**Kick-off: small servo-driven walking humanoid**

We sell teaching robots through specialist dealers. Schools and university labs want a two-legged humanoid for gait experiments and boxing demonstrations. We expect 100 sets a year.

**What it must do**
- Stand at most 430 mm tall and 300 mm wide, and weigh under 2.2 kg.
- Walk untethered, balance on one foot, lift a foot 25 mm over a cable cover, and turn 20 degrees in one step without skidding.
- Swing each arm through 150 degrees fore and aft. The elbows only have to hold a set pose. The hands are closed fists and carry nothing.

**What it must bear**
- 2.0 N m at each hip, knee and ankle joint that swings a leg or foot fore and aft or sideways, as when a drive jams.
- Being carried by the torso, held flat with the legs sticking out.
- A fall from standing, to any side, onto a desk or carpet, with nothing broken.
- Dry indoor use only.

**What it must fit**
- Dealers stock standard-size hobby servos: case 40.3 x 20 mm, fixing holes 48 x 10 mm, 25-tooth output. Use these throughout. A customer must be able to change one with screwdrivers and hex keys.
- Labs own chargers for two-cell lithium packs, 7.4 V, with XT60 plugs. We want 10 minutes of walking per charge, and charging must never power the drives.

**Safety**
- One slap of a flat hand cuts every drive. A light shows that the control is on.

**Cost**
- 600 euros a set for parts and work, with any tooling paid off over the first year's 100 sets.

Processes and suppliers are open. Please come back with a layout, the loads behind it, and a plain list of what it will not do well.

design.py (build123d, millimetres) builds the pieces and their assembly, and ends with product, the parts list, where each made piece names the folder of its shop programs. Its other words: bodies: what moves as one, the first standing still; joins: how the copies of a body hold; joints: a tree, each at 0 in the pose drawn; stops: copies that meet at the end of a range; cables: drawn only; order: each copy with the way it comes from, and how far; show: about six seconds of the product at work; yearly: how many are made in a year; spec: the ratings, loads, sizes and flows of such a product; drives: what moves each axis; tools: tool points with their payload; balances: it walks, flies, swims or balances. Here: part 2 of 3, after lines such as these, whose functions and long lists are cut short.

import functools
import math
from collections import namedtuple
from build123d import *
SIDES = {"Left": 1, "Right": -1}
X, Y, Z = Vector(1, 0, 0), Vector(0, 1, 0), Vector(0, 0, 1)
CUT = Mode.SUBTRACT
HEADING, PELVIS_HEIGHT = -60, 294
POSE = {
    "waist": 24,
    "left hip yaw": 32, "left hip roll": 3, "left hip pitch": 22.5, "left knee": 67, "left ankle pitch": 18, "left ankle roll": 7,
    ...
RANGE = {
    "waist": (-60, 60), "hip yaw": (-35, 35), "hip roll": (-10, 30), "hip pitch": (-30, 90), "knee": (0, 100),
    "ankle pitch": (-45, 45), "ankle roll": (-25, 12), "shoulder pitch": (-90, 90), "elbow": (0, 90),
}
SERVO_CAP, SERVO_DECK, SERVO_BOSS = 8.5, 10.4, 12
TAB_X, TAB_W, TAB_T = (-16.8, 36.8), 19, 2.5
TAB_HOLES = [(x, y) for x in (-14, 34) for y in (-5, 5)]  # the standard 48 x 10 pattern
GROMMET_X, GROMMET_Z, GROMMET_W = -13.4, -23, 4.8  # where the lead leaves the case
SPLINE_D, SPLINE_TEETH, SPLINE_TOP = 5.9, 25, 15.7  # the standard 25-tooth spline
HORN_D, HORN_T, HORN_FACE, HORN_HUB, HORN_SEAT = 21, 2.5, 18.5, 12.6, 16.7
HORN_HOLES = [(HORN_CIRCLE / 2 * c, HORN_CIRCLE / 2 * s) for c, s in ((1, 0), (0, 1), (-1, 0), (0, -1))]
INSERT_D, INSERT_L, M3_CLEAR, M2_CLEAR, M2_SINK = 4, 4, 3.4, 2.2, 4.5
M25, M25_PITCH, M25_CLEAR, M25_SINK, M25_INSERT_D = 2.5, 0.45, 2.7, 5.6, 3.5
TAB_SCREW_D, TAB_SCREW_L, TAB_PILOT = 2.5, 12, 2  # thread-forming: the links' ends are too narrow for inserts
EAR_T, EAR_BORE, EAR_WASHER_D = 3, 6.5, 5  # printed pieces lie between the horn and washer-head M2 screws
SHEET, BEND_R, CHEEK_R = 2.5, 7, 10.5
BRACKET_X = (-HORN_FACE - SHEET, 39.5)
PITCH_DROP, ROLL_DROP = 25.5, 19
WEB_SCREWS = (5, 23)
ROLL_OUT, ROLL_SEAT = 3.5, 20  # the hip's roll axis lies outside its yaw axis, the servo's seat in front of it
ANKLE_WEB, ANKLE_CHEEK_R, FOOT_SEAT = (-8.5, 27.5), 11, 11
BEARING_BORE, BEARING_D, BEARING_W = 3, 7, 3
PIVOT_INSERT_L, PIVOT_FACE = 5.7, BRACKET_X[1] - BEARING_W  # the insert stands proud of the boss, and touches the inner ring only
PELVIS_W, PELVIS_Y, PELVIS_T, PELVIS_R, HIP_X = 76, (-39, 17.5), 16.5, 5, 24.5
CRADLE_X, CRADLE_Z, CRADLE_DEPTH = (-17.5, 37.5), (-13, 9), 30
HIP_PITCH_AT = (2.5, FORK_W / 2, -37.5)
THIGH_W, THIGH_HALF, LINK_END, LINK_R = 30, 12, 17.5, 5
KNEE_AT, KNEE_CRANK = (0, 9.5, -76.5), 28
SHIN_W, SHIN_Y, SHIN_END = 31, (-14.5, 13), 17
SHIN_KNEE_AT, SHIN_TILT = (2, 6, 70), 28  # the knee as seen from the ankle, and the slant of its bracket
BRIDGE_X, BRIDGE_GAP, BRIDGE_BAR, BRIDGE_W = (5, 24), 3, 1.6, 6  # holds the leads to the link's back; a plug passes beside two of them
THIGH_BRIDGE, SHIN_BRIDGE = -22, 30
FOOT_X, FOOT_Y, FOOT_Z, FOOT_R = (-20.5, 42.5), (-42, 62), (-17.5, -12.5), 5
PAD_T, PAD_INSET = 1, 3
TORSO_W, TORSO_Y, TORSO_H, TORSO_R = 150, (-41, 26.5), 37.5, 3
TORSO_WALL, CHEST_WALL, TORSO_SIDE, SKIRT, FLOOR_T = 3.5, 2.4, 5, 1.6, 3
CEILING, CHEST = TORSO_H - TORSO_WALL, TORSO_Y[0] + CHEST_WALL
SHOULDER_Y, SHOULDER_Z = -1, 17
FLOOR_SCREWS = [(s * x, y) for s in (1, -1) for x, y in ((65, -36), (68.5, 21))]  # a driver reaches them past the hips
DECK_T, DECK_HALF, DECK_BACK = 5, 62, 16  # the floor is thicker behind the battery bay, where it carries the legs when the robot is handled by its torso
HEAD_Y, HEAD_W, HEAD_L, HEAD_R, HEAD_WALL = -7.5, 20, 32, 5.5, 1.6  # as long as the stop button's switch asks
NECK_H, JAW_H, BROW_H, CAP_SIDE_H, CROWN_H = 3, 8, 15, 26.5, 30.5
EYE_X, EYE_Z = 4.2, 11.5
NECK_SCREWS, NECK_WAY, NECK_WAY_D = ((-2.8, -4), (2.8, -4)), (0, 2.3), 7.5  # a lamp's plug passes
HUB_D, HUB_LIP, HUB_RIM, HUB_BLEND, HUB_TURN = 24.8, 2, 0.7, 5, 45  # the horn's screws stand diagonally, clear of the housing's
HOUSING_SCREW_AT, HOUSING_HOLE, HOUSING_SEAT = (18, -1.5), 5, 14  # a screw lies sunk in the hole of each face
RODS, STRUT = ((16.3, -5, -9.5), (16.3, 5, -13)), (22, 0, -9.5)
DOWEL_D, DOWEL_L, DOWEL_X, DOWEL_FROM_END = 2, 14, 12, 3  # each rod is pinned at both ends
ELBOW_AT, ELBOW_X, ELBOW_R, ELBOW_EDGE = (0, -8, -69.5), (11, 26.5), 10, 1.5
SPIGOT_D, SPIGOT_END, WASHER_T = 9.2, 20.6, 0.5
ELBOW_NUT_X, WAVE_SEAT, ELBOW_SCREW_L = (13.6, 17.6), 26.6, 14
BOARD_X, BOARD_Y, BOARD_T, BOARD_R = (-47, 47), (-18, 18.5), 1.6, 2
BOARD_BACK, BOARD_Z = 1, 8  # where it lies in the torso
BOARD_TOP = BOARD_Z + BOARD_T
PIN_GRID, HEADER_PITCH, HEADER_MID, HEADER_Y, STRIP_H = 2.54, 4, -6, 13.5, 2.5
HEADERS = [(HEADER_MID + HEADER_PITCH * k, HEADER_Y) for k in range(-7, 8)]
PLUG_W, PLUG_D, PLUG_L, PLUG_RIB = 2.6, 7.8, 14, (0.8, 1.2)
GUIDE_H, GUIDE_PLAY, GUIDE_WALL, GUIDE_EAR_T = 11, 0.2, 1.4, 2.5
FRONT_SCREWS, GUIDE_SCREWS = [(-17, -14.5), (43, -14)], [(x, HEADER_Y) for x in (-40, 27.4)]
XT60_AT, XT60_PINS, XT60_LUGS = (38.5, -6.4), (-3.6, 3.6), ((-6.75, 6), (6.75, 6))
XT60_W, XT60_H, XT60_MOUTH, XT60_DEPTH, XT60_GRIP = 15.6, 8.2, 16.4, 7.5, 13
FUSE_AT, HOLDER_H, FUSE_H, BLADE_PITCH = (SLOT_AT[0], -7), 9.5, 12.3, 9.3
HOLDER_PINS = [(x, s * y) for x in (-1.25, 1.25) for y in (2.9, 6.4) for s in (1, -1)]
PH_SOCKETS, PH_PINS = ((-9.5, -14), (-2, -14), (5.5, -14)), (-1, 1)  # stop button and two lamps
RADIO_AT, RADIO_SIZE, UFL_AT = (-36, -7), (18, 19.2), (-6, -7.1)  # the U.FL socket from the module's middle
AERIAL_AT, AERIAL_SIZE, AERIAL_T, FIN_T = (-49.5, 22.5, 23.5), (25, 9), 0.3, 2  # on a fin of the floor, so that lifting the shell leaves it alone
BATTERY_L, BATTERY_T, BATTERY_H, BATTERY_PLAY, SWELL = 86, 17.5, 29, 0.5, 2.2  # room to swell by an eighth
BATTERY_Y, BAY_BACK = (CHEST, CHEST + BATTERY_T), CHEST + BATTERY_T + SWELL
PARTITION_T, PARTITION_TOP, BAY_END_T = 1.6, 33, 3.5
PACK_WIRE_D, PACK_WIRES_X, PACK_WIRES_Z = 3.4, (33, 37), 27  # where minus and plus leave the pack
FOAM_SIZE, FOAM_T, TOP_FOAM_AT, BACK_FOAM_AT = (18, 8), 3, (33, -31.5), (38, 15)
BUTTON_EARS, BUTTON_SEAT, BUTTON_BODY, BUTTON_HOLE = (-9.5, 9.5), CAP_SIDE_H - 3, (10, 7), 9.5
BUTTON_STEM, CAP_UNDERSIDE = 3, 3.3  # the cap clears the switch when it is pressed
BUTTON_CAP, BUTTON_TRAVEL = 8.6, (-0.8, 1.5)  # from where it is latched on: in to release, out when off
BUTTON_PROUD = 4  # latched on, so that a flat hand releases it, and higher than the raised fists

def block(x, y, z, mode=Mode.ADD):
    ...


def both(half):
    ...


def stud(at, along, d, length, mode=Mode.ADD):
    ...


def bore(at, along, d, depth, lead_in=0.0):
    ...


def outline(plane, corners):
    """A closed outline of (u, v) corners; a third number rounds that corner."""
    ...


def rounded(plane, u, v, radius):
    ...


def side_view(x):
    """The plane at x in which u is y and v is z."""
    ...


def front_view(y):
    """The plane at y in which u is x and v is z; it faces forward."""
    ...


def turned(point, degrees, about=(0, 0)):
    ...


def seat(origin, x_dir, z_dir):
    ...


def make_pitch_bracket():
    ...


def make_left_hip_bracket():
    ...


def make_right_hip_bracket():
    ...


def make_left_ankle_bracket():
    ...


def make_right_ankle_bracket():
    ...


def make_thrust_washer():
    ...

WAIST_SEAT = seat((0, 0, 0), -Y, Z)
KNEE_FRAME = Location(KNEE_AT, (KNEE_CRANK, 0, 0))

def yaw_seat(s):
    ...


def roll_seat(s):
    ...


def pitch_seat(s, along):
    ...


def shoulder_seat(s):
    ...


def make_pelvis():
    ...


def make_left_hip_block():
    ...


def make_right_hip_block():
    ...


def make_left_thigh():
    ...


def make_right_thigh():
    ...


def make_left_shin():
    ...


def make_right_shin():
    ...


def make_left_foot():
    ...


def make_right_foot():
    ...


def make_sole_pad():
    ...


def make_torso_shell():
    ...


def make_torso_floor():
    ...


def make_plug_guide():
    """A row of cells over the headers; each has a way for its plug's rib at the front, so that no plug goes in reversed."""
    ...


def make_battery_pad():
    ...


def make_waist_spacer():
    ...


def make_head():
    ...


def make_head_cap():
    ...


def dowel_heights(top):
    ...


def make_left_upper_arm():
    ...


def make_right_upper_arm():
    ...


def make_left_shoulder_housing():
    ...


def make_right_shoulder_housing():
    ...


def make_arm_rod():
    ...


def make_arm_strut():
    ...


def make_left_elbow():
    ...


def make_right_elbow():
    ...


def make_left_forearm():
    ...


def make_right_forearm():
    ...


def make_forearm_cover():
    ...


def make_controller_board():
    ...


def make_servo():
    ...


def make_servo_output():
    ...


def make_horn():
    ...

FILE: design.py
def make_screw(d, length, head_d, head_h, key=0.0, point=0.0):
    """Button or pan head on z = 0, with a hexagon socket of that key or a cross recess."""
    r, tip = d / 2, point or d / 8
    with BuildPart() as screw:
        with BuildSketch(Plane.XZ):
            with BuildLine():
                rim = (head_d / 2, head_h * (0.15 if key else 0.45))
                crown = (head_d * (0.24 if key else 0.3), head_h)
                Polyline(crown, (0, head_h), (0, -length), (0.2 if point else r - tip, -length), (r, tip - length), (r, 0), (head_d / 2, 0), rim)
                RadiusArc(crown, rim, head_d * 0.6)
            make_face()
        revolve(axis=Axis.Z)
        drive_recess(d, head_h, key)
    return screw.part


def make_washer_head_screw(d, length, washer_d, point=0.0):
    with BuildPart() as screw:
        add(make_screw(d, length, 1.7 * d, 0.8 * d, point=point))
        stud((0, 0, 0), Z, washer_d, d / 4)
    return screw.part


def drive_recess(d, top, key):
    if key:
        extrude(outline(Plane.XY.offset(top), [turned((key / math.sqrt(3), 0), 60 * k) for k in range(6)]), -0.55 * key, mode=CUT)
    else:
        block(both(0.5 * d), both(0.25), (top - 0.9, top), CUT)
        block(both(0.25), both(0.5 * d), (top - 0.9, top), CUT)


def make_countersunk_screw(d, length, head_d, key):
    with BuildPart() as screw:
        revolve(outline(Plane.XZ, [(0, 0), (head_d / 2, 0), (d / 2, (d - head_d) / 2), (d / 2, 0.2 - length), (d / 2 - 0.2, -length), (0, -length)]), Axis.Z)
        drive_recess(d, 0, key)
    return screw.part


def make_ring(bore_d, d, z):
    with BuildPart() as ring:
        stud((0, 0, z[0]), Z, d, z[1] - z[0])
        bore((0, 0, z[0]), Z, bore_d, z[1] - z[0])
    return ring.part


def make_outer_ring():
    with BuildPart() as ring:
        add(make_ring(4.4, BEARING_D, (0, BEARING_W)))
        for z, along in ((0, Z), (BEARING_W, -Z)):  # the shields lie sunk
            bore((0, 0, z), along, 6.1, 0.3)
    return ring.part


def make_dowel():
    with BuildPart() as dowel:
        stud((0, 0, 0), Z, DOWEL_D, DOWEL_L)
        chamfer(dowel.edges().filter_by(GeomType.CIRCLE), 0.2)
    return dowel.part


def make_lock_nut():
    with BuildPart() as nut:
        extrude(outline(Plane.XY, [turned((5.5 / math.sqrt(3), 0), 60 * k) for k in range(6)]), 2.4)
        stud((0, 0, 0), Z, 5.2, 4)
        bore((0, 0, 0), Z, 3, 4)
    return nut.part


def make_lamp():
    with BuildPart() as lamp:
        stud((0, 0, 0), Z, 3, 5.1)
        fillet(lamp.edges().group_by(Axis.Z)[-1], 1.4)
        stud((0, 0, 0), Z, 3.8, 1)
        for x in both(1.27):
            block((x - 0.25, x + 0.25), both(0.25), (-4, 0))
    return lamp.part


def make_stop_button():
    with BuildPart() as button:
        block(*(both(size / 2) for size in BUTTON_BODY), (-7, 2))
        extrude(rounded(Plane.XY, both(BUTTON_EARS[1] + 2.5), both(3), 1), -1.5)
        block(both(BUTTON_STEM / 2 + 0.05), both(BUTTON_STEM / 2 + 0.05), (BUTTON_TRAVEL[0] - 4, 2), CUT)
        for x in BUTTON_EARS:
            bore((x, 0, 0), -Z, 2.4, 1.5)
        for y in both(1.5):
            block((5, 7), (y - 0.6, y + 0.6), (-6.5, -6))
    return button.part


def make_button_cap():
    with BuildPart() as cap:
        block(both(BUTTON_CAP / 2), both(BUTTON_CAP / 2), (CAP_UNDERSIDE, CROWN_H - 0.2 - BUTTON_SEAT + BUTTON_PROUD))
        chamfer(cap.edges().group_by(Axis.Z)[-1], 0.5)
        block(both(BUTTON_STEM / 2), both(BUTTON_STEM / 2), (-4, CAP_UNDERSIDE))
    return cap.part


def make_battery():
    with BuildPart() as battery:
        extrude(rounded(side_view(-BATTERY_L / 2), BATTERY_Y, (0, BATTERY_H), 3), BATTERY_L)
    return battery.part


def make_servo_header():
    with BuildPart() as header:
        block(both(PIN_GRID / 2), both(1.5 * PIN_GRID), (0, STRIP_H))
        for y in (-PIN_GRID, 0, PIN_GRID):
            block(both(0.32), (y - 0.32, y + 0.32), (-3, STRIP_H + 6))
    return header.part


def make_servo_plug():
    with BuildPart() as plug:
        block(both(PLUG_W / 2), both(PLUG_D / 2), (STRIP_H, STRIP_H + PLUG_L))
        block(both(PLUG_RIB[0] / 2), (-PLUG_D / 2 - PLUG_RIB[1], -PLUG_D / 2), (STRIP_H, STRIP_H + PLUG_L - 4))
        for y in (-PIN_GRID, 0, PIN_GRID):
            block(both(0.3), (y - 0.3, y + 0.3), (STRIP_H, STRIP_H + 7), CUT)
    return plug.part


def xt60_outline(y, inset):
    """Two cut corners on the minus side key it."""
    x, low, top, cut = XT60_W / 2 - inset, inset, XT60_H - inset, 2.6 - 0.6 * inset
    return outline(front_view(y), [(x, low), (x, top), (cut - x, top), (-x, top - cut), (-x, low + cut), (cut - x, low)])


def make_battery_socket():
    with BuildPart() as socket:
        block(both(XT60_W / 2), (-2, XT60_MOUTH), (0, XT60_H))
        extrude(xt60_outline(XT60_MOUTH, 0.8), XT60_DEPTH, mode=CUT)
        for x in XT60_PINS:
            stud((x, 0, 0), -Z, 2.5, 3.5)
        for x, y in XT60_LUGS:
            block((x - 0.2, x + 0.2), (y - 0.5, y + 0.5), (-3, 0))
    return socket.part


def make_battery_plug():
    with BuildPart() as plug:
        extrude(xt60_outline(XT60_MOUTH, 0.78), XT60_DEPTH)
        extrude(xt60_outline(XT60_MOUTH, 0), -XT60_GRIP)
    return plug.part


def fuse_blades(thickness, mode):
    for y in both(BLADE_PITCH / 2):
        block(both(thickness / 2), (y - 2.6, y + 2.6), (HOLDER_H - 6.5, HOLDER_H), mode)


def make_fuse_holder():
    with BuildPart() as holder:
        block(both(3), both(10), (0, HOLDER_H))
        fuse_blades(0.62, CUT)
        stud((0, 0, 0), -Z, 2.2, 2.5)
        for x, y in HOLDER_PINS:
            stud((x, y, 0), -Z, 1.2, 3.2)
    return holder.part


def make_fuse():
    with BuildPart() as fuse:
        block(both(2), both(9.3), (HOLDER_H, HOLDER_H + FUSE_H))
        block(both(2.55), both(9.55), (HOLDER_H + FUSE_H - 2, HOLDER_H + FUSE_H))
        fuse_blades(0.65, Mode.ADD)
    return fuse.part


def make_radio_module():
    with BuildPart() as module:
        block(*(both(size / 2) for size in RADIO_SIZE), (0, 0.8))
        block(both(7.9), (UFL_AT[1] + 2.5, 8.6), (0.8, 3.2))
        stud((*UFL_AT, 0.8), Z, 2, 1.25)
    return module.part


def make_aerial_plug():
    with BuildPart() as plug:
        stud((0, 0, 1.2), Z, 2.8, 2.1)
        block((0, 4), both(0.9), (2.1, 3.3))
        bore((0, 0, 1.2), Z, 1.97, 0.85)
    return plug.part


def make_aerial():
    with BuildPart() as aerial:
        with BuildSketch():
            RectangleRounded(*AERIAL_SIZE, 1)
        extrude(amount=-AERIAL_T)
        block((-AERIAL_SIZE[0] / 2, 3 - AERIAL_SIZE[0] / 2), both(1.5), (-AERIAL_T - 1.6, -AERIAL_T))  # where its lead is soldered on
    return aerial.part


def make_signal_socket():
    with BuildPart() as socket:
        block(both(2.95), (-2.8, 1.7), (0, 6))
        block(both(2.35), (-2.2, 1.1), (1.5, 6), CUT)
        block(both(0.6), (1.1, 1.7), (1.5, 6), CUT)
        for x in PH_PINS:
            stud((x, 0, 0), -Z, 0.6, 3.2)
    return socket.part


def make_signal_plug():
    with BuildPart() as plug:
        block(both(2.37), (-2.2, 1.1), (1.5, 6))
        block(both(0.5), (1.1, 1.7), (2, 6))
        block(both(2.9), (-2.8, 1.7), (6, 8))
    return plug.part


# ---------------------------------------------------------------- the stance: where each link stands

THIGH_LEAN = math.degrees(math.atan2(KNEE_AT[1], -KNEE_AT[2]))
SHIN_LEAN = math.degrees(math.atan2(SHIN_KNEE_AT[1], SHIN_KNEE_AT[2]))
Joint = namedtuple("Joint", "on moves axis")


def sided(s, point):
    x, y, z = point
    return Vector(s * x, y, z)


def spot(frame, point):
    return tuple((frame * Location(tuple(point))).position)


def way(frame, direction):
    return tuple(Vector(spot(frame, direction)) - frame.position)


def stance(pose):
    """The frame of each link, with its origin on the axis that moves it, and the joints between them."""
    frames, joints = {"pelvis": Location((0, 0, PELVIS_HEIGHT), (0, 0, HEADING))}, {}

    def hang(joint, on, link, at, axis, lean=0.0):
        frames[link] = frames[on] * Location(tuple(at)) * Location((0, 0, 0), tuple(axis), pose[joint] + lean)
        joints[joint] = Joint(on, link, axis)

    hang("waist", "pelvis", "torso", (0, 0, HORN_FACE + SHEET), Z)
    for side, s in (("left", 1), ("right", -1)):
        hang(f"{side} hip yaw", "pelvis", f"{side} hip bracket", (s * HIP_X, 0, -PELVIS_T - HORN_FACE), s * Z)
        hang(f"{side} hip roll", f"{side} hip bracket", f"{side} hip block", (s * ROLL_OUT, -ROLL_SEAT, -ROLL_DROP), -s * Y)
        hang(f"{side} hip pitch", f"{side} hip block", f"{side} thigh", sided(s, HIP_PITCH_AT), -X, THIGH_LEAN)
        hang(f"{side} knee", f"{side} thigh", f"{side} shin", KNEE_AT, X, THIGH_LEAN + SHIN_LEAN)
        hang(f"{side} ankle pitch", f"{side} shin", f"{side} ankle", -sided(s, SHIN_KNEE_AT), -X, SHIN_LEAN)
        hang(f"{side} ankle roll", f"{side} ankle", f"{side} foot", (0, -FOOT_SEAT, -PITCH_DROP - ROLL_DROP), -s * Y)
        hang(f"{side} shoulder pitch", "torso", f"{side} upper arm", (s * (TORSO_W / 2 + HORN_FACE), SHOULDER_Y, SHOULDER_Z), -X)
        hang(f"{side} elbow", f"{side} upper arm", f"{side} forearm", ELBOW_AT, -X)
    return frames, joints


FRAME, JOINTS = stance(POSE)
PELVIS, TORSO = FRAME["pelvis"], FRAME["torso"]
HEAD = TORSO * Location((0, HEAD_Y, TORSO_H))
BOARD = TORSO * Location((0, BOARD_BACK, BOARD_TOP))
BUTTON = HEAD * Location((0, 0, BUTTON_SEAT), (0, 0, 90))
RADIO, AERIAL = BOARD * Location(RADIO_AT), TORSO * seat(AERIAL_AT, -X, Y)


class Side:
    """Where the pieces of one leg and one arm stand."""

    def __init__(self, name):
        self.name, self.low, self.s = name, name.lower(), SIDES[name]
        s, link = self.s, lambda link: FRAME[f"{self.low} {link}"]
        self.yaw, self.hip, self.thigh, self.ankle, self.foot = map(link, ("hip bracket", "hip block", "thigh", "ankle", "foot"))
        self.arm, self.forearm = link("upper arm"), link("forearm")
        self.low_thigh = self.thigh * KNEE_FRAME
        self.knee = link("shin") * Location((0, 0, 0), (-SHIN_TILT, 0, 0))
        self.shin = link("shin") * Location(-sided(s, SHIN_KNEE_AT))
        self.hip_bracket = self.yaw * seat((s * ROLL_OUT, -ROLL_SEAT, -ROLL_DROP), Y, -Z)
        self.ankle_bracket = self.ankle * seat((0, -FOOT_SEAT, -PITCH_DROP - ROLL_DROP), Y, -Z)
        self.knee_bracket, self.pitch_bracket = (frame * seat((0, 0, 0), s * X, Z) for frame in (self.knee, self.ankle))
        self.elbow = self.arm * Location(ELBOW_AT)

    def on_elbow(self, x):
        return self.forearm * seat((self.s * x, 0, 0), Y, self.s * X)


LEFT, RIGHT = BOTH = Side("Left"), Side("Right")

# Each servo: its joint, the piece that holds it, where its case and its horn stand, and the fork that reaches round to a second bearing.
# Waist, hip yaw and shoulders have no fork: they hang on the two ball bearings of the servo's steel output shaft, which take
# 70 N each when the robot stands on one leg, a third of what they bear.
Station = namedtuple("Station", "joint holder case horn fork", defaults=[None])
STATIONS = []
for n, it in enumerate(BOTH):
    STATIONS += [
        Station(f"{it.low} hip roll", f"{it.name} hip block-1", it.hip * roll_seat(it.s), it.hip_bracket * pitch_seat(1, Z), f"{it.name} hip bracket-1"),
        Station(f"{it.low} hip pitch", f"{it.name} thigh-1", it.thigh * pitch_seat(it.s, -Z), it.hip * Location(sided(it.s, HIP_PITCH_AT)) * pitch_seat(it.s, Z), f"{it.name} hip block-1"),
        Station(f"{it.low} knee", f"{it.name} thigh-1", it.low_thigh * pitch_seat(it.s, Z), it.knee * pitch_seat(it.s, Z), f"Pitch bracket-{2 * n + 1}"),
        Station(f"{it.low} ankle pitch", f"{it.name} shin-1", it.shin * pitch_seat(it.s, Z), it.ankle * pitch_seat(it.s, Z), f"Pitch bracket-{2 * n + 2}"),
        Station(f"{it.low} ankle roll", f"{it.name} foot-1", it.foot * roll_seat(it.s), it.ankle_bracket * pitch_seat(1, Z), f"{it.name} ankle bracket-1")]
for it in BOTH:
    STATIONS.append(Station(f"{it.low} hip yaw", "Pelvis-1", PELVIS * yaw_seat(it.s), it.yaw * seat((0, 0, HORN_FACE), -Y, -Z)))
for it in BOTH:
    STATIONS.append(Station(f"{it.low} shoulder pitch", "Torso shell-1", TORSO * shoulder_seat(it.s), it.arm * seat((-it.s * HORN_FACE, 0, 0), -Y, it.s * X) * Rot(Z=HUB_TURN)))
STATIONS.append(Station("waist", "Pelvis-1", PELVIS * WAIST_SEAT, TORSO * Location((0, 0, -HORN_FACE - SHEET))))
FORKED = [st for st in STATIONS if st.fork]
UPRIGHT = [st for st in STATIONS if st.holder == "Pelvis-1"]
PRINTED_EARS = [st for st in STATIONS if "hip pitch" in st.joint or "shoulder" in st.joint]
METAL_CHEEKS = [st for st in STATIONS[:-1] if st not in PRINTED_EARS]
FLIP = Location((0, 0, 0), (180, 0, 0))


def on_holes(frame, holes, z):
    return [frame * Location((x, y, z)) for x, y in holes]


def on_webs(frames, z):
    return [place for frame in frames for place in on_holes(frame, [(x, 0) for x in WEB_SCREWS], z - PITCH_DROP)]


TAB_PLACES = [place for st in STATIONS for place in on_holes(st.case, TAB_HOLES, 0)]
FLOOR_PLACES = [place * FLIP for place in on_holes(TORSO, FLOOR_SCREWS, 0)]
KNEE_PLACES = on_webs([it.knee_bracket for it in BOTH], 0)
UP = lambda z: Location((0, 0, z))
DOWEL_PLACES = [it.arm * seat((it.s * DOWEL_X, y, dowel_heights(top)[end]), Y, it.s * X) for it in BOTH for end in (0, 1) for _, y, top in RODS]
HOUSING_PLACES = [it.arm * seat((it.s * HOUSING_SCREW_AT[0], face * HOUSING_SEAT, HOUSING_SCREW_AT[1]), X, face * Y) for it in BOTH for face in (1, -1)]
FOAM_PLACES = [TORSO * place for place in (*(Location((x, TOP_FOAM_AT[1], CEILING - FOAM_T)) for x in both(TOP_FOAM_AT[0])),
                                           *(seat((x, BAY_BACK, BACK_FOAM_AT[1]), Z, -Y) for x in both(BACK_FOAM_AT[0])))]

if __name__ == "__main__":
    servo, output, horn = make_servo(), make_servo_output(), make_horn()
    rod, strut, dowel = make_arm_rod(), make_arm_strut(), make_dowel()
    cover, pad, foam, thrust_washer = make_forearm_cover(), make_sole_pad(), make_battery_pad(), make_thrust_washer()
    m25x5, m25x6 = (make_countersunk_screw(M25, length, M25_SINK, key=1.5) for length in (5, 6))
    m3x5, m3x6, m3x8, elbow_screw = (make_screw(3, length, 5.7, 1.65, key=2) for length in (5, 6, 8, ELBOW_SCREW_L))
    m2x5 = make_countersunk_screw(2, 5, M2_SINK, key=1.3)
    m2x6, m2x10 = (make_washer_head_screw(2, length, EAR_WASHER_D) for length in (6, 10))
    tab_screw = make_washer_head_screw(TAB_SCREW_D, TAB_SCREW_L, 6)
    short_tapper, long_tapper = (make_screw(2.2, length, 4.2, 1.8, point=1.75) for length in (6.5, 9.5))
    lock_nut, lamp = make_lock_nut(), make_lamp()
    insert, washer = make_ring(3, INSERT_D, (-INSERT_L, 0)), make_ring(3.2, 7, (0, WASHER_T))
    knee_insert, pivot_insert = make_ring(M25, M25_INSERT_D, (-INSERT_L, 0)), make_ring(3, INSERT_D, (-PIVOT_INSERT_L, 0))
    inner_ring, outer_ring = make_ring(BEARING_BORE, 4.3, (0, BEARING_W)), make_outer_ring()
    header, plug, signal_socket, signal_plug = make_servo_header(), make_servo_plug(), make_signal_socket(), make_signal_plug()
    assembly = Compound(children=[
        PELVIS * make_pelvis(),  # Pelvis-1
        TORSO * make_torso_shell(),  # Torso shell-1
        TORSO * make_torso_floor(),  # Torso floor-1
        TORSO * UP(-SHEET) * make_waist_spacer(),  # Waist spacer-1
        HEAD * make_head(),  # Head-1
        HEAD * make_head_cap(),  # Head cap-1
        LEFT.hip_bracket * make_left_hip_bracket(),  # Left hip bracket-1
        RIGHT.hip_bracket * make_right_hip_bracket(),  # Right hip bracket-1
        LEFT.hip * make_left_hip_block(),  # Left hip block-1
        RIGHT.hip * make_right_hip_block(),  # Right hip block-1
        LEFT.thigh * make_left_thigh(),  # Left thigh-1
        RIGHT.thigh * make_right_thigh(),  # Right thigh-1
        LEFT.shin * make_left_shin(),  # Left shin-1
        RIGHT.shin * make_right_shin(),  # Right shin-1
        *[frame * make_pitch_bracket() for it in BOTH for frame in (it.knee_bracket, it.pitch_bracket)],  # Pitch bracket
        LEFT.ankle_bracket * make_left_ankle_bracket(),  # Left ankle bracket-1
        RIGHT.ankle_bracket * make_right_ankle_bracket(),  # Right ankle bracket-1
        LEFT.foot * make_left_foot(),  # Left foot-1
        RIGHT.foot * make_right_foot(),  # Right foot-1
        *[it.foot * Location((it.s * sum(FOOT_X) / 2, sum(FOOT_Y) / 2, FOOT_Z[0] - PAD_T)) * pad for it in BOTH],  # Sole pad
        LEFT.arm * make_left_shoulder_housing(),  # Left shoulder housing-1
        RIGHT.arm * make_right_shoulder_housing(),  # Right shoulder housing-1
        LEFT.arm * make_left_upper_arm(),  # Left upper arm-1
        RIGHT.arm * make_right_upper_arm(),  # Right upper arm-1
        *[it.arm * Location(sided(it.s, at)) * rod for it in BOTH for at in RODS],  # Arm rod
        *[it.arm * Location(sided(it.s, STRUT)) * strut for it in BOTH],  # Arm strut
        LEFT.elbow * make_left_elbow(),  # Left elbow-1
        RIGHT.elbow * make_right_elbow(),  # Right elbow-1
        LEFT.forearm * make_left_forearm(),  # Left forearm-1
        RIGHT.forearm * make_right_forearm(),  # Right forearm-1
        *[it.forearm * seat((0, 0, 0), it.s * X, Z) * cover for it in BOTH],  # Forearm cover
        *[st.case * servo for st in STATIONS],  # Servo
        *[st.horn * output for st in STATIONS],  # Servo output
        *[st.horn * horn for st in STATIONS],  # Horn
        *[st.horn * UP(HORN_SEAT) * m3x5 for st in STATIONS],  # Centre screw
        *[place * m2x5 for st in METAL_CHEEKS for place in on_holes(st.horn, HORN_HOLES, HORN_FACE + SHEET)],  # Horn screw
        *[place * m2x6 for st in PRINTED_EARS for place in on_holes(st.horn, HORN_HOLES, HORN_FACE + EAR_T)],  # Ear screw
        *[place * m2x10 for place in on_holes(TORSO, HORN_HOLES, DECK_T)],  # Waist screw
        *[place * UP(TAB_T) * tab_screw for place in TAB_PLACES],  # Tab screw
        *[place * UP(-FLOOR_T) * insert for place in FLOOR_PLACES],  # Insert
        *[place * knee_insert for place in KNEE_PLACES],  # Knee insert
        *[place * UP(SHEET) * m25x6 for place in KNEE_PLACES],  # Knee screw
        *[place * m25x5 for place in on_webs([it.pitch_bracket for it in BOTH], SHEET)],  # Ankle screw
        *[place * m3x6 for place in FLOOR_PLACES],  # Floor screw
        *[st.case * UP(-PIVOT_FACE) * FLIP * pivot_insert for st in FORKED],  # Pivot insert
        *[st.case * UP(-BRACKET_X[1]) * FLIP * m3x8 for st in FORKED],  # Pivot screw
        *[st.case * UP(-BRACKET_X[1]) * inner_ring for st in FORKED],  # Bearing inner ring
        *[st.horn * UP(-BRACKET_X[1]) * outer_ring for st in FORKED],  # Bearing outer ring
        *[st.case * UP(SERVO_BOSS) * thrust_washer for st in UPRIGHT],  # Thrust washer
        *[place * short_tapper for place in HOUSING_PLACES],  # Housing screw
        *[place * dowel for place in DOWEL_PLACES],  # Rod pin
        *[it.elbow * seat((it.s * ELBOW_NUT_X[1], 0, 0), Y, -it.s * X) * lock_nut for it in BOTH],  # Elbow nut
        *[it.on_elbow(SPIGOT_END - WASHER_T) * washer for it in BOTH],  # Friction washer
        *[it.on_elbow(WAVE_SEAT) * washer for it in BOTH],  # Wave washer
        *[it.on_elbow(WAVE_SEAT + WASHER_T) * elbow_screw for it in BOTH],  # Elbow screw
        *[place * FLIP * long_tapper for place in on_holes(HEAD, NECK_SCREWS, -TORSO_WALL)],  # Neck screw
        *[HEAD * seat((x, 5 - HEAD_L / 2, EYE_Z), X, -Y) * lamp for x in both(EYE_X)],  # Eye lamp
        BUTTON * make_stop_button(),  # Stop button-1
        BUTTON * make_button_cap(),  # Button cap-1
        *[BUTTON * Location((x, 0, -1.5)) * FLIP * short_tapper for x in BUTTON_EARS],  # Button screw
        TORSO * UP(FLOOR_T) * make_battery(),  # Battery-1
        *[place * foam for place in FOAM_PLACES],  # Battery pad
        BOARD * UP(-BOARD_T) * make_controller_board(),  # Controller board-1
        *[place * short_tapper for place in on_holes(BOARD, FRONT_SCREWS, 0)],  # Board screw
        BOARD * make_plug_guide(),  # Plug guide-1
        *[place * long_tapper for place in on_holes(BOARD, GUIDE_SCREWS, GUIDE_EAR_T)],  # Guide screw
        *[place * header for place in on_holes(BOARD, HEADERS, 0)],  # Servo header
        *[place * plug for place in on_holes(BOARD, HEADERS, 0)],  # Servo plug
        BOARD * Location(XT60_AT) * make_battery_socket(),  # Battery socket-1
        BOARD * Location(XT60_AT) * make_battery_plug(),  # Battery plug-1
        BOARD * Location(FUSE_AT) * make_fuse_holder(),  # Fuse holder-1
        BOARD * Location(FUSE_AT) * make_fuse(),  # Fuse-1
        RADIO * make_radio_module(),  # Radio module-1
        RADIO * Location(UFL_AT) * make_aerial_plug(),  # Aerial plug-1
        AERIAL * make_aerial(),  # Aerial-1
        *[place * signal_socket for place in on_holes(BOARD, PH_SOCKETS, 0)],  # Signal socket
        *[place * signal_plug for place in on_holes(BOARD, PH_SOCKETS, 0)],  # Signal plug
    ])


# ---------------------------------------------------------------- the product

def copies(name, index, each=1):
    """The names of the index-th set of so many copies."""
    return [f"{name}-{index * each + k + 1}" for k in range(each)]


def put(names, frame=None, direction=None, travel=15):
    step = {"put": [names] if isinstance(names, str) else names}
    return {**step, "from": way(frame, direction), "travel": travel} if frame else step


NUMBER = {st.joint: k for k, st in enumerate(STATIONS)}
RED, BLACK, GREY = "#d8423e plastic", "#2b2b29 plastic", "#85837c anodised"
PETG, NYLON, ALUMINIUM = "PETG", "PA12", "aluminium 5052-H32"
VOLTS, FULL_VOLTS = 7.4, 8.4  # two lithium cells, as rated and freshly charged
FULL_STALL, STALL_AMPS = 2.0, 2.5  # N m and A on a full pack
STALL = round(FULL_STALL * VOLTS / FULL_VOLTS, 2)
STANDARD_SERVO = f"standard digital servo, steel gears, two ball bearings, stall cut-off, 6 to {FULL_VOLTS} V, {FULL_STALL} N m and {STALL_AMPS} A stalled"


def made(name, material, finish, **more):
    return {name: {"folder": name.lower().replace(" ", "_"), "material": material, "finish": finish, **more}}


def bought(name, what, finish=None, **more):
    return {name: {"bought": what, **({"finish": finish} if finish else {}), **more}}


def thread(d, pitch, start, end, male=False):
    return {"male": male, "d": d, "pitch": pitch, "from": list(start), "to": list(end)}


def male_thread(d, pitch, length):
    return [thread(d, pitch, (0, 0, 0), (0, 0, -length), male=True)]

STOP_BUTTON = "latching push switch 10 x 7 with mounting ears and a square cap 7.5 high, 30 V 1 A"
PIECES = {
    **made("Pelvis", PETG, RED), **made("Torso shell", PETG, RED), **made("Torso floor", PETG, RED),
    **made("Waist spacer", ALUMINIUM, GREY), **made("Head", NYLON, BLACK), **made("Head cap", NYLON, RED),
    **made("Pitch bracket", ALUMINIUM, GREY), **made("Battery pad", "foam", "black foam"),
    **made("Thrust washer", "acetal (POM)", BLACK), **made("Sole pad", "rubber", "black rubber"),
    **made("Plug guide", NYLON, BLACK), **made("Forearm cover", NYLON, RED),
    **made("Arm rod", "aluminium 6061-T6", "aluminium"), **made("Arm strut", "aluminium 6061-T6", "aluminium"),
    **made("Controller board", "FR4", "green plastic"),
    **bought("Servo", STANDARD_SERVO, BLACK, material="PA6", grams=57),
    **bought("Servo output", STANDARD_SERVO, "steel", material="steel", grams=3, threads=[thread(3, 0.5, (0, 0, SPLINE_TOP), (0, 0, SPLINE_TOP - 7))]),
    **bought("Horn", "disc horn 21 mm, 25 teeth, black anodised, four M2", BLACK, material="aluminium", grams=2.5,
             threads=[thread(2, 0.4, (x, y, HORN_FACE), (x, y, HORN_FACE - HORN_T)) for x, y in HORN_HOLES]),
    # The elbow's screw has a lock nut; the other machine screws go in with a removable threadlocker that is safe for plastics
    **bought("Centre screw", "ISO7380 M3x5", "blackened steel"), **bought("Ankle screw", "ISO10642 M2.5x5", "steel"), **bought("Pivot screw", "ISO7380 M3x8", "blackened steel"),
    **bought("Knee screw", "ISO10642 M2.5x6", "steel"), **bought("Floor screw", "ISO7380 M3x6", "blackened steel"),
    **bought("Horn screw", "ISO10642 M2x5", "steel"), **bought("Elbow screw", f"ISO7380 M3x{ELBOW_SCREW_L}", "blackened steel"),
    **bought("Ear screw", "washer-head screw M2x6, cross recess", "blackened steel", material="steel", grams=0.25, threads=male_thread(2, 0.4, 6)),
    **bought("Waist screw", "washer-head screw M2x10, cross recess", "blackened steel", material="steel", grams=0.35, threads=male_thread(2, 0.4, 10)),
    **bought("Tab screw", "washer-head thread-forming screw for plastics, 2.5 x 12, cross recess", "blackened steel", material="steel", grams=0.55,
             threads=male_thread(TAB_SCREW_D, -1.1, TAB_SCREW_L)),
    **bought("Housing screw", "TAPPING 2.2x6.5", "blackened steel"), **bought("Button screw", "TAPPING 2.2x6.5"), **bought("Board screw", "TAPPING 2.2x6.5"),
    **bought("Guide screw", "TAPPING 2.2x9.5"), **bought("Neck screw", "TAPPING 2.2x9.5"), **bought("Rod pin", "ISO2338 2x14"),
    **bought("Insert", "INSERT M3x4"), **bought("Pivot insert", "INSERT M3x5.7"), **bought("Knee insert", "INSERT M2.5x4"), **bought("Elbow nut", "ISO10511 M3"),
    **bought("Friction washer", "NYLON M3"),
    **bought("Wave washer", "wave spring 3.2 x 7, free height 1, 60 N at 0.5", "steel", material="spring steel", grams=0.1),
    **bought("Bearing inner ring", "BEARING 683"), **bought("Bearing outer ring", "BEARING 683"),
    **bought("Eye lamp", "LED 3", "white plastic"),
    **bought("Stop button", STOP_BUTTON, BLACK, material="PA6", grams=1.7), **bought("Button cap", STOP_BUTTON, BLACK, material="PA6", grams=0.4),
    **bought("Battery", "lithium polymer battery pack, two cells, 7.4 V 1500 mAh, 50 A, with protection board, balancer and thermistor", BLACK, material="PVC", grams=95),
    **bought("Servo header", "upright pin header, three pins at 2.54 mm, 3 A", BLACK, material="brass", grams=0.3),  # brass pins in a nylon strip
    **bought("Servo plug", "servo connector, three crimp terminals in a housing with a key rib, 2.54 mm, 3 A", BLACK, material="PA6", grams=0.4),
    **bought("Battery socket", "XT60PW right-angle board connector, 45 A, 60 A peak", "yellow plastic", material="PA6", grams=4),
    **bought("Battery plug", "XT60 cable plug with an angled sheath, 45 A, 60 A peak", "yellow plastic", material="PA6", grams=4),
    **bought("Fuse holder", "board holder for an ATO blade fuse, 40 A", BLACK, material="PA6", grams=3),
    **bought("Fuse", "ATO blade fuse 40 A 32 V", "orange plastic", material="PA6", grams=1.4),
    **bought("Radio module", "ESP32-S3-WROOM-1U radio module with U.FL socket, 3.3 V", "steel", material="FR4", grams=2),
    **bought("Aerial", "self-adhesive flexible aerial, 2.4 GHz, on a 1.13 mm coaxial lead", BLACK, material="PET", grams=0.6),
    **bought("Aerial plug", "U.FL coaxial plug", "brass", material="brass", grams=0.1),
    **bought("Signal socket", "JST PH socket, two pins, 2 A", "white plastic", material="PA6", grams=0.1),
    **bought("Signal plug", "JST PH plug, two pins, 2 A", "white plastic", material="PA6", grams=0.1),
}
BODIES = {link: [] for link in FRAME}
JOINS, DRIVES, STOPS, ORDER = [], [], [], []


def horn_screws(st):
    if st.joint == "waist":
        return copies("Waist screw", 0, 4)
    return copies("Ear screw", PRINTED_EARS.index(st), 4) if st in PRINTED_EARS else copies("Horn screw", METAL_CHEEKS.index(st), 4)


for k, st in enumerate(STATIONS):
    joint = JOINTS[st.joint]
    holds, turns = (joint.moves, joint.on) if "hip roll" in st.joint or "hip pitch" in st.joint or "ankle roll" in st.joint else (joint.on, joint.moves)
    BODIES[holds] += copies("Servo", k) + copies("Tab screw", k, 4)
    BODIES[turns] += copies("Servo output", k) + copies("Horn", k) + copies("Centre screw", k) + horn_screws(st)
    if st.fork:
        BODIES[holds] += copies("Pivot insert", k) + copies("Bearing inner ring", k) + copies("Pivot screw", k)
        BODIES[turns] += copies("Bearing outer ring", k)
        JOINS.append([f"Pivot insert-{k + 1}", st.holder, "press"])  # all inserts are knurled and melted in
    DRIVES.append({"joint": st.joint, "by": copies("Servo", k) + copies("Servo output", k), "rated": STALL / 2, "peak": STALL, "speed": 350, "brake": False})


def fit_servo(joint):
    """Insert, servo and horn go into the piece that holds them."""
    k = NUMBER[joint]
    st = STATIONS[k]
    steps = [put(copies("Pivot insert", k), st.case, -Z, 8)] if st.fork else []
    way_in = (FRAME[JOINTS[joint].moves], Z) if "roll" in joint else (st.case, Z)
    steps += [put(copies("Servo", k) + copies("Servo output", k), *way_in, 30), put(copies("Tab screw", k, 4), st.case, Z)]
    if st in UPRIGHT:
        steps.append(put(copies("Thrust washer", UPRIGHT.index(st)), st.case, Z, 8))
    return steps + [put(copies("Horn", k), st.case, Z, 8), put(copies("Centre screw", k), st.case, Z, 8)]


def close_joint(joint):
    """Four screws draw the cheek onto the horn, which sets the fork's place. Then the bearing is slid into the far cheek by hand,
    and its screw clamps the inner ring on the insert."""
    k = NUMBER[joint]
    st = STATIONS[k]
    steps = [put(horn_screws(st), st.horn, Z, 30 if "shoulder" in joint else 8)]
    if st.fork:
        steps += [put(copies("Bearing outer ring", k) + copies("Bearing inner ring", k), st.horn, -Z, 5), put(copies("Pivot screw", k), st.horn, -Z, 9)]
    return steps


def group(name, *steps):
    ORDER.append({"group": name, "steps": [step for some in steps for step in (some if isinstance(some, list) else [some])]})


for n, it in enumerate(BOTH):
    name, low, s = it.name, it.low, it.s
    own = lambda piece: f"{name} {piece}-1"
    knee_bracket, pitch_bracket = copies("Pitch bracket", n, 2)
    knee_inserts, rods = copies("Knee insert", n, 2), [*copies("Arm rod", n, len(RODS)), f"Arm strut-{n + 1}"]
    pins, one = copies("Rod pin", n, 4), lambda piece: f"{piece}-{n + 1}"
    for piece in ("hip block", "thigh", "shin", "foot"):
        PIECES.update(made(f"{name} {piece}", PETG, RED))
    for piece in ("upper arm", "elbow", "forearm"):
        PIECES.update(made(f"{name} {piece}", NYLON, BLACK))
    PIECES.update(made(f"{name} shoulder housing", NYLON, RED))
    PIECES.update(made(f"{name} hip bracket", ALUMINIUM, GREY))
    PIECES.update(made(f"{name} ankle bracket", ALUMINIUM, GREY, threads=[
        thread(M25, M25_PITCH, (FOOT_SEAT, s * y, -ROLL_DROP), (FOOT_SEAT, s * y, SHEET - ROLL_DROP)) for y in WEB_SCREWS]))
    for link, names in {
        "hip bracket": [own("hip bracket")], "hip block": [own("hip block")], "thigh": [own("thigh")],
        "shin": [own("shin"), knee_bracket, *knee_inserts, *copies("Knee screw", n, 2)],
        "ankle": [own("ankle bracket"), pitch_bracket, *copies("Ankle screw", n, 2)], "foot": [own("foot"), one("Sole pad")],
        "upper arm": [own("upper arm"), own("shoulder housing"), own("elbow"), *rods, *pins, *copies("Housing screw", n, 2),
                      *map(one, ("Elbow nut", "Elbow screw", "Friction washer", "Wave washer"))],
        "forearm": [own("forearm"), one("Forearm cover")],
    }.items():
        BODIES[f"{low} {link}"] += names
    JOINS += [[insert, own("shin"), "press"] for insert in knee_inserts]
    JOINS += [[rod, own(end), "glue"] for rod in rods for end in ("upper arm", "elbow")]
    JOINS += [[pin, own("upper arm"), "glue"] for pin in pins[:2]] + [[pin, own("elbow"), "glue"] for pin in pins[2:]]
    JOINS += [[one("Sole pad"), own("foot"), "glue"], [one("Forearm cover"), own("forearm"), "glue"]]
    STOPS += [{"joint": f"{low} elbow", "at": end - POSE[f"{low} elbow"], "between": [own("forearm"), own("elbow")]} for end in RANGE["elbow"]]

    group(f"{low} foot", put(own("foot")), put(one("Sole pad"), it.foot, -Z), fit_servo(f"{low} ankle roll"))
    group(f"{low} ankle", put(own("ankle bracket")), put(pitch_bracket, it.ankle, Z), put(copies("Ankle screw", n, 2), it.ankle, Z))
    group(f"{low} shin", put(own("shin")), put(knee_inserts, it.knee, Z, 8), fit_servo(f"{low} ankle pitch"),
          put(knee_bracket, it.knee, Z), put(copies("Knee screw", n, 2), it.knee, Z))
    group(f"{low} hip block", put(own("hip block")), fit_servo(f"{low} hip roll"))
    group(f"{low} leg", put(own("thigh")), fit_servo(f"{low} hip pitch"), fit_servo(f"{low} knee"),
          put(f"@{low} shin", it.knee, -Z, 40), close_joint(f"{low} knee"),
          put(f"@{low} ankle", it.ankle, -Z, 40), close_joint(f"{low} ankle pitch"),
          put(f"@{low} foot", it.ankle, -Z, 40), close_joint(f"{low} ankle roll"),
          put(f"@{low} hip block", it.hip, Z, 40), close_joint(f"{low} hip pitch"))
    group(f"{low} arm", put(own("upper arm")), put(rods, it.arm, -Z, 30), put(own("elbow"), it.arm, -Z, 20), put(pins, it.arm, s * X, 18),
          put(one("Elbow nut"), it.arm, Y, 25), put(one("Friction washer"), it.arm, s * X, 8), put(own("forearm"), it.arm, s * X, 25),
          put(one("Wave washer"), it.arm, s * X, 8), put(one("Elbow screw"), it.arm, s * X), put(one("Forearm cover"), it.arm, s * X))

FLOOR_INSERTS = copies("Insert", 0, len(FLOOR_SCREWS))
TOP_FOAM, BACK_FOAM = copies("Battery pad", 0, 2), copies("Battery pad", 1, 2)
SIGNAL_PLUGS, SERVO_PLUGS = copies("Signal plug", 0, len(PH_SOCKETS)), copies("Servo plug", 0, len(HEADERS))
PLUGS = [*SIGNAL_PLUGS, "Aerial plug-1", *SERVO_PLUGS, "Battery plug-1", "Fuse-1"]
SOCKETS = [*copies("Signal socket", 0, len(PH_SOCKETS)), "Radio module-1", *copies("Servo header", 0, len(HEADERS)), "Battery socket-1", "Fuse holder-1"]
BODIES["torso"] += ["Torso shell-1", "Torso floor-1", "Waist spacer-1", "Head-1", "Head cap-1", "Stop button-1", "Battery-1", *TOP_FOAM, *BACK_FOAM, "Controller board-1",
                    "Plug guide-1", "Aerial-1", *FLOOR_INSERTS, *SOCKETS, *PLUGS, *copies("Floor screw", 0, 4), *copies("Board screw", 0, 2), *copies("Guide screw", 0, 2),
                    *copies("Neck screw", 0, 2), *copies("Button screw", 0, 2), *copies("Eye lamp", 0, 2)]
BODIES["button cap"] = ["Button cap-1"]
BODIES["pelvis"] += ["Pelvis-1", *copies("Thrust washer", 0, 3)]
JOINS += [[insert, "Torso shell-1", "press"] for insert in FLOOR_INSERTS]
JOINS += [[socket, "Controller board-1", "solder"] for socket in SOCKETS]
JOINS += [[plug, socket, "press"] for plug, socket in zip(PLUGS, SOCKETS)]  # their spring contacts hold them, and they pull off by hand
JOINS += [[foam, "Torso shell-1", "glue"] for foam in TOP_FOAM] + [[foam, "Torso floor-1", "glue"] for foam in BACK_FOAM]
JOINS += [["Aerial-1", "Torso floor-1", "glue"], ["Head cap-1", "Head-1", "glue"], *([lamp, "Head-1", "glue"] for lamp in copies("Eye lamp", 0, 2))]

group("board", put("Controller board-1"), put(SOCKETS, TORSO, Z, 8))
group("head cap", put("Head cap-1"), put(["Stop button-1", "Button cap-1"], TORSO, -Z, 40), put(copies("Button screw", 0, 2), TORSO, -Z, 40))
group("head", put("Head-1"), {"put": copies("Eye lamp", 0, 2), "path": [way(HEAD, (0, 4.5, 0)), way(HEAD, (0, 0, 12))]}, put("@head cap", TORSO, Z))
group("shell", put("Torso shell-1"), put(FLOOR_INSERTS, TORSO, -Z, 8), put("@head", TORSO, Z), put(copies("Neck screw", 0, 2), TORSO, -Z, 40),
      put(TOP_FOAM, TORSO, -Z, 40), fit_servo("left shoulder pitch"), fit_servo("right shoulder pitch"))
ORDER += [put("Pelvis-1"), *fit_servo("waist"), *fit_servo("left hip yaw"), *fit_servo("right hip yaw")]
for it in BOTH:
    ORDER += [put(f"{it.name} hip bracket-1", PELVIS, -Z), *close_joint(f"{it.low} hip yaw")]
ORDER += [put("Waist spacer-1", TORSO, Z), put("Torso floor-1", TORSO, Z), put(copies("Waist screw", 0, 4), TORSO, Z),
          put("@board", TORSO, Z, 30), put(copies("Board screw", 0, 2), TORSO, Z, 30), put("Plug guide-1", TORSO, Z), put(copies("Guide screw", 0, 2), TORSO, Z),
          put("Aerial-1", TORSO, -Y, 10), put("Aerial plug-1", TORSO, Z), put(BACK_FOAM, TORSO, -Y, 25)]
for it in BOTH[::-1]:
    ORDER += [put(f"@{it.low} leg", PELVIS, -Z, 40), *close_joint(f"{it.low} hip roll")]
# The shell lies beside the floor while its leads are plugged in, and their coils are tucked in through the open back as it comes down
ORDER += [put("Battery-1", TORSO, Z, 35), put(SERVO_PLUGS + SIGNAL_PLUGS, TORSO, Z, 25),
          put("@shell", TORSO, Z, 40),
          *({"put": copies("Floor screw", n, 2), "path": [way(TORSO, -15 * Z), way(TORSO, 80 * it.s * X)]} for n, it in enumerate(BOTH))]
for n, it in enumerate(BOTH):
    ORDER += [put(f"@{it.low} arm", it.arm, it.s * X), *close_joint(f"{it.low} shoulder pitch"), put(f"{it.name} shoulder housing-1", it.arm, it.s * X, 30),
              *(put(screw, place, Z, 10) for screw, place in zip(copies("Housing screw", n, 2), HOUSING_PLACES[2 * n:]))]
ORDER += [put("Battery plug-1", TORSO, Y, 25), put("Fuse-1", TORSO, Z, 30)]  # through the open back, and through the slot in the top


def hinge(name):
    joint, frame = JOINTS[name], FRAME[JOINTS[name].moves]
    entry = {"name": name, "type": "hinge", "on": joint.on, "moves": joint.moves, "at": spot(frame, (0, 0, 0)), "axis": way(frame, joint.axis),
             "range": [end - POSE[name] for end in RANGE[name.removeprefix("left ").removeprefix("right ")]]}
    if "elbow" in name:
        it = LEFT if "left" in name else RIGHT
        entry.update(at=spot(it.on_elbow(SPIGOT_END), (0, 0, 0)), holds_by=[f"Friction washer-{BOTH.index(it) + 1}", f"{it.name} forearm-1"])
    return entry


BUTTON_SLIDE = {"name": "stop button", "type": "slide", "on": "torso", "moves": "button cap", "at": spot(BUTTON, (0, 0, 0)), "axis": way(BUTTON, Z),
                "range": list(BUTTON_TRAVEL), "holds_by": ["Button cap-1", "Stop button-1"]}

# Supply and signals
# - Battery rail: lithium pack, 7.4 V (8.4 full, 6.6 empty), 50 A, through two 14 AWG wires, the XT60 plug inside the open back and a
#   40 A blade fuse. The pack is charged by the same plug, drawn out of the back, so that a charger never meets the servos.
# - Servo rail: the battery rail through two power transistors; 5 A walking, 37.5 A with all 15 servos stalled, when it stays over 6 V.
#   Each servo (2.5 A stalled) has its own 2.6 A resettable fuse, 3 A header and 22 AWG three-wire lead. It holds its own driver
#   and potentiometer, and lets go when it is jammed; the third wire brings its pulse from the radio module. There are no brakes.
# - Logic rail: battery rail, 0.75 A resettable fuse, stop button (two wires), diode: the two eye lamps (two wires each) and the
#   3.3 V regulator of radio module and inertial sensor. The power transistors are on only while both the button and the radio
#   module say so: the button cuts every drive, and so does the module after a fall or on a flat pack. The module reads the button
#   ahead of the diode: after each release, and whenever it starts, it keeps the transistors off until it gets a new start command.
# - Aerial: one coaxial lead from the radio module.
# A cable tie round the floor's rib takes the pull off the plugs, and is not drawn
LEAD_D, LEAD_LANE, LEAD_BEND = 1.4, 1.7, 4.5  # a lead's thickness, its pitch under the tie, and its least radius
BRIDGE_LANES = (10, 14.5, 19)
PELVIS_BOW = 36
# The crown of the bow behind each joint. Over the whole ranges the ankle takes 97 of lead, the knee 89, hip and waist 180.
BOWS = {"Left": {"ankle": (-14, 28, -12), "knee": (-20, 37, 20), "hip": (-34, 51, -36), "waist": (16, 43, 4)},
        "Right": {"ankle": (22, 40, -12), "knee": (0, 44, 18), "hip": (-8, 53, -22), "waist": (34, 50, 0)}}
PLUG_Y, PLUG_TOP = HEADER_Y + BOARD_BACK, BOARD_TOP + STRIP_H + PLUG_L
RISER_Y = PLUG_Y + 2 * LEAD_BEND  # where the leads come up behind the board
# The leads from the shell to the board (shoulders, button, lamps) are 160 long or more, so that the shell can be laid beside the floor.
# They lie over the board in loose coils: centre as on the left side, radius, and the height at which they start and end
COIL_TURNS = 3.5
SHOULDER_COIL, BUTTON_COIL, LAMP_COIL = ((36, -1), 7, (19.5, 25.5)), ((7, 0), 6.5, (24.7, 21)), ((8.2, 0), 6.5, (30.5, 26.5))


def cable(d, s, points, finish="black rubber"):
    """Points are (body, frame, point, direction) as on the left side; without a direction the cable runs smoothly through."""
    spots = [Vector(spot(frame, sided(s, point))) for _, frame, point, *_ in points]
    through = []
    for k, (body, frame, _, *given) in enumerate(points):
        along = Vector(way(frame, sided(s, given[0]))) if given else (spots[k + 1] - spots[k]).normalized() + (spots[k] - spots[k - 1]).normalized()
        through.append([body, tuple(spots[k]), tuple(along.normalized())])
    return {"d": d, "finish": finish, "through": through}


def on_torso(point, *direction):
    return "torso", TORSO, point, *direction


def half_turn(start, end, out):
    """From a point where a cable runs along out, round a half circle to a point where it runs back."""
    centre, across = (Vector(start) + Vector(end)) / 2, (Vector(end) - Vector(start)) / 2
    return [on_torso(centre - across * c + out * across.length * s, across.normalized() * s + out * c) for c, s in (turned((1, 0), 45 * k) for k in range(5))]


def coil(form, start, beside=0.0):
    """Clockwise from that angle, as seen from above; a second wire lies beside the first."""
    centre, radius, (z0, z1) = form
    quarters, slope = round(4 * COIL_TURNS), (z1 - z0) / (2 * math.pi * radius * COIL_TURNS)
    return [on_torso((*turned((radius + beside, 0), start - 90 * k, centre), z0 + (z1 - z0) * k / quarters), (*turned((0, -1), start - 90 * k), slope))
            for k in range(quarters + 1)]


def plug_x(s, k):
    """Of the k-th plug from the middle of the row."""
    return s * HEADER_MID + HEADER_PITCH * k


def into_torso(s, k):
    """Up through the floor's notch and the tie, fanning out behind the guide, and over into the top of the plug."""
    x = s * HEADER_MID + LEAD_LANE * k
    return [on_torso((x, RISER_Y + 7, -10), (0, -1, 0.4)), on_torso((x, RISER_Y, -1), Z), on_torso((x, RISER_Y, BOARD_Z), Z),
            *half_turn((plug_x(s, k), RISER_Y, PLUG_TOP), (plug_x(s, k), PLUG_Y, PLUG_TOP), Z)]


def leg_leads(it):
    """The leads slide in the bridges, and hang behind each joint in a bow that lasts for its whole range."""
    foot, shin, thigh, hip = (f"{it.low} {link}" for link in ("foot", "shin", "thigh", "hip block"))
    depth, (first, second, third) = -GROMMET_Z, BRIDGE_LANES
    bow = lambda joint, x=0: Vector(BOWS[it.name][joint]) + X * x
    up_pelvis = lambda k: [("pelvis", PELVIS, (2 * k - 1, PELVIS_BOW, -8)), *into_torso(it.s, k)]
    up_hip = lambda x, k: [(hip, it.hip, bow("hip", x / 2)), *up_pelvis(k)]
    through = lambda link, frame, x, back, z: [(link, frame, (x, back + BRIDGE_GAP / 2, z + end), Z) for end in both(BRIDGE_W / 2 + 1)]
    up_thigh = lambda x, k: [*through(thigh, it.thigh, x, THIGH_HALF, THIGH_BRIDGE), (thigh, it.thigh, (x, 22, 6)), *up_hip(x, k)]
    up_shin = lambda x, k: [*through(shin, it.shin, x, SHIN_Y[1], SHIN_BRIDGE), (thigh, it.low_thigh, (x - 2, 18, -3)), (thigh, it.low_thigh, bow("knee", x)), *up_thigh(x, k)]
    out_of_end = lambda link, frame, up: [(link, frame, (depth, 0, -up * GROMMET_X), up * Z), *((link, frame, (depth, y, up * (LEAD_BEND - GROMMET_X)), Y) for y in (LEAD_BEND, 8))]
    return [cable(LEAD_D, it.s, points) for points in (
        [(hip, it.hip, (GROMMET_X, depth, 0), -X), (hip, it.hip, (CRADLE_X[0], depth, 0), -X), (hip, it.hip, (-23, 30, 0), Y), (hip, it.hip, (-19, 50, 0)), *up_pelvis(1)],
        [(foot, it.foot, (GROMMET_X, depth, 0), -X), (foot, it.foot, (-19, 28, 7), (0.3, 1, 1)), (f"{it.low} ankle", it.ankle, bow("ankle")), (shin, it.shin, (4, 22, 8)), *up_shin(first, 2)],
        [*out_of_end(shin, it.shin, -1), (shin, it.shin, (20, 16, -7), Z), *up_shin(second, 3)],
        [*out_of_end(thigh, it.low_thigh, -1), (thigh, it.low_thigh, (22, 15, -7), Z), *up_thigh(third, 4)],
        [*out_of_end(thigh, it.thigh, 1), (thigh, it.thigh, (depth, 24, 24)), *up_hip(depth, 5)],
        [("pelvis", PELVIS, (HIP_X, -GROMMET_X, depth - PELVIS_T), Y), ("pelvis", PELVIS, bow("waist")), *into_torso(it.s, 6)])]


def shoulder_lead(it):
    """From the back of the servo round to its coil, and from the front into the last plug of the row."""
    x, y, last = TORSO_W / 2 + GROMMET_Z, SHOULDER_Y - GROMMET_X, plug_x(it.s, len(HEADERS) // 2)
    return cable(LEAD_D, it.s, [*half_turn((x, y, SHOULDER_Z), (x - 2 * LEAD_BEND, y, SHOULDER_Z + 6), Y), *coil(SHOULDER_COIL, 0),
                                on_torso((last, PLUG_Y - LEAD_BEND, PLUG_TOP + LEAD_BEND), Y), on_torso((last, PLUG_Y, PLUG_TOP), -Z)])


def pack_wires():
    """From the side of the plug round a bight behind the left shoulder, which pays out when the plug is drawn, and through the partition."""
    x, y, z = XT60_AT[0] + XT60_W / 2, BOARD_BACK + XT60_AT[1] + XT60_MOUTH + XT60_GRIP - 2.1, BOARD_TOP + XT60_H / 2
    top, wires = CEILING - 2, []
    for u, colour in zip(PACK_WIRES_X, ("black rubber", "red rubber")):
        v, bend = y - (u - PACK_WIRES_X[0]), x + 1.2 - u
        wires.append(cable(PACK_WIRE_D, 1, [
            on_torso((x, v, z), X), *half_turn((x + 1.2, v, z), (x + 1.2, v - 9.3, top), X), on_torso((u, v - 9.3 - bend, top), -Y),
            on_torso((u, BAY_BACK + PARTITION_T, PACK_WIRES_Z), -Y), on_torso((u, BATTERY_Y[1], PACK_WIRES_Z), -Y)], colour))
    return wires
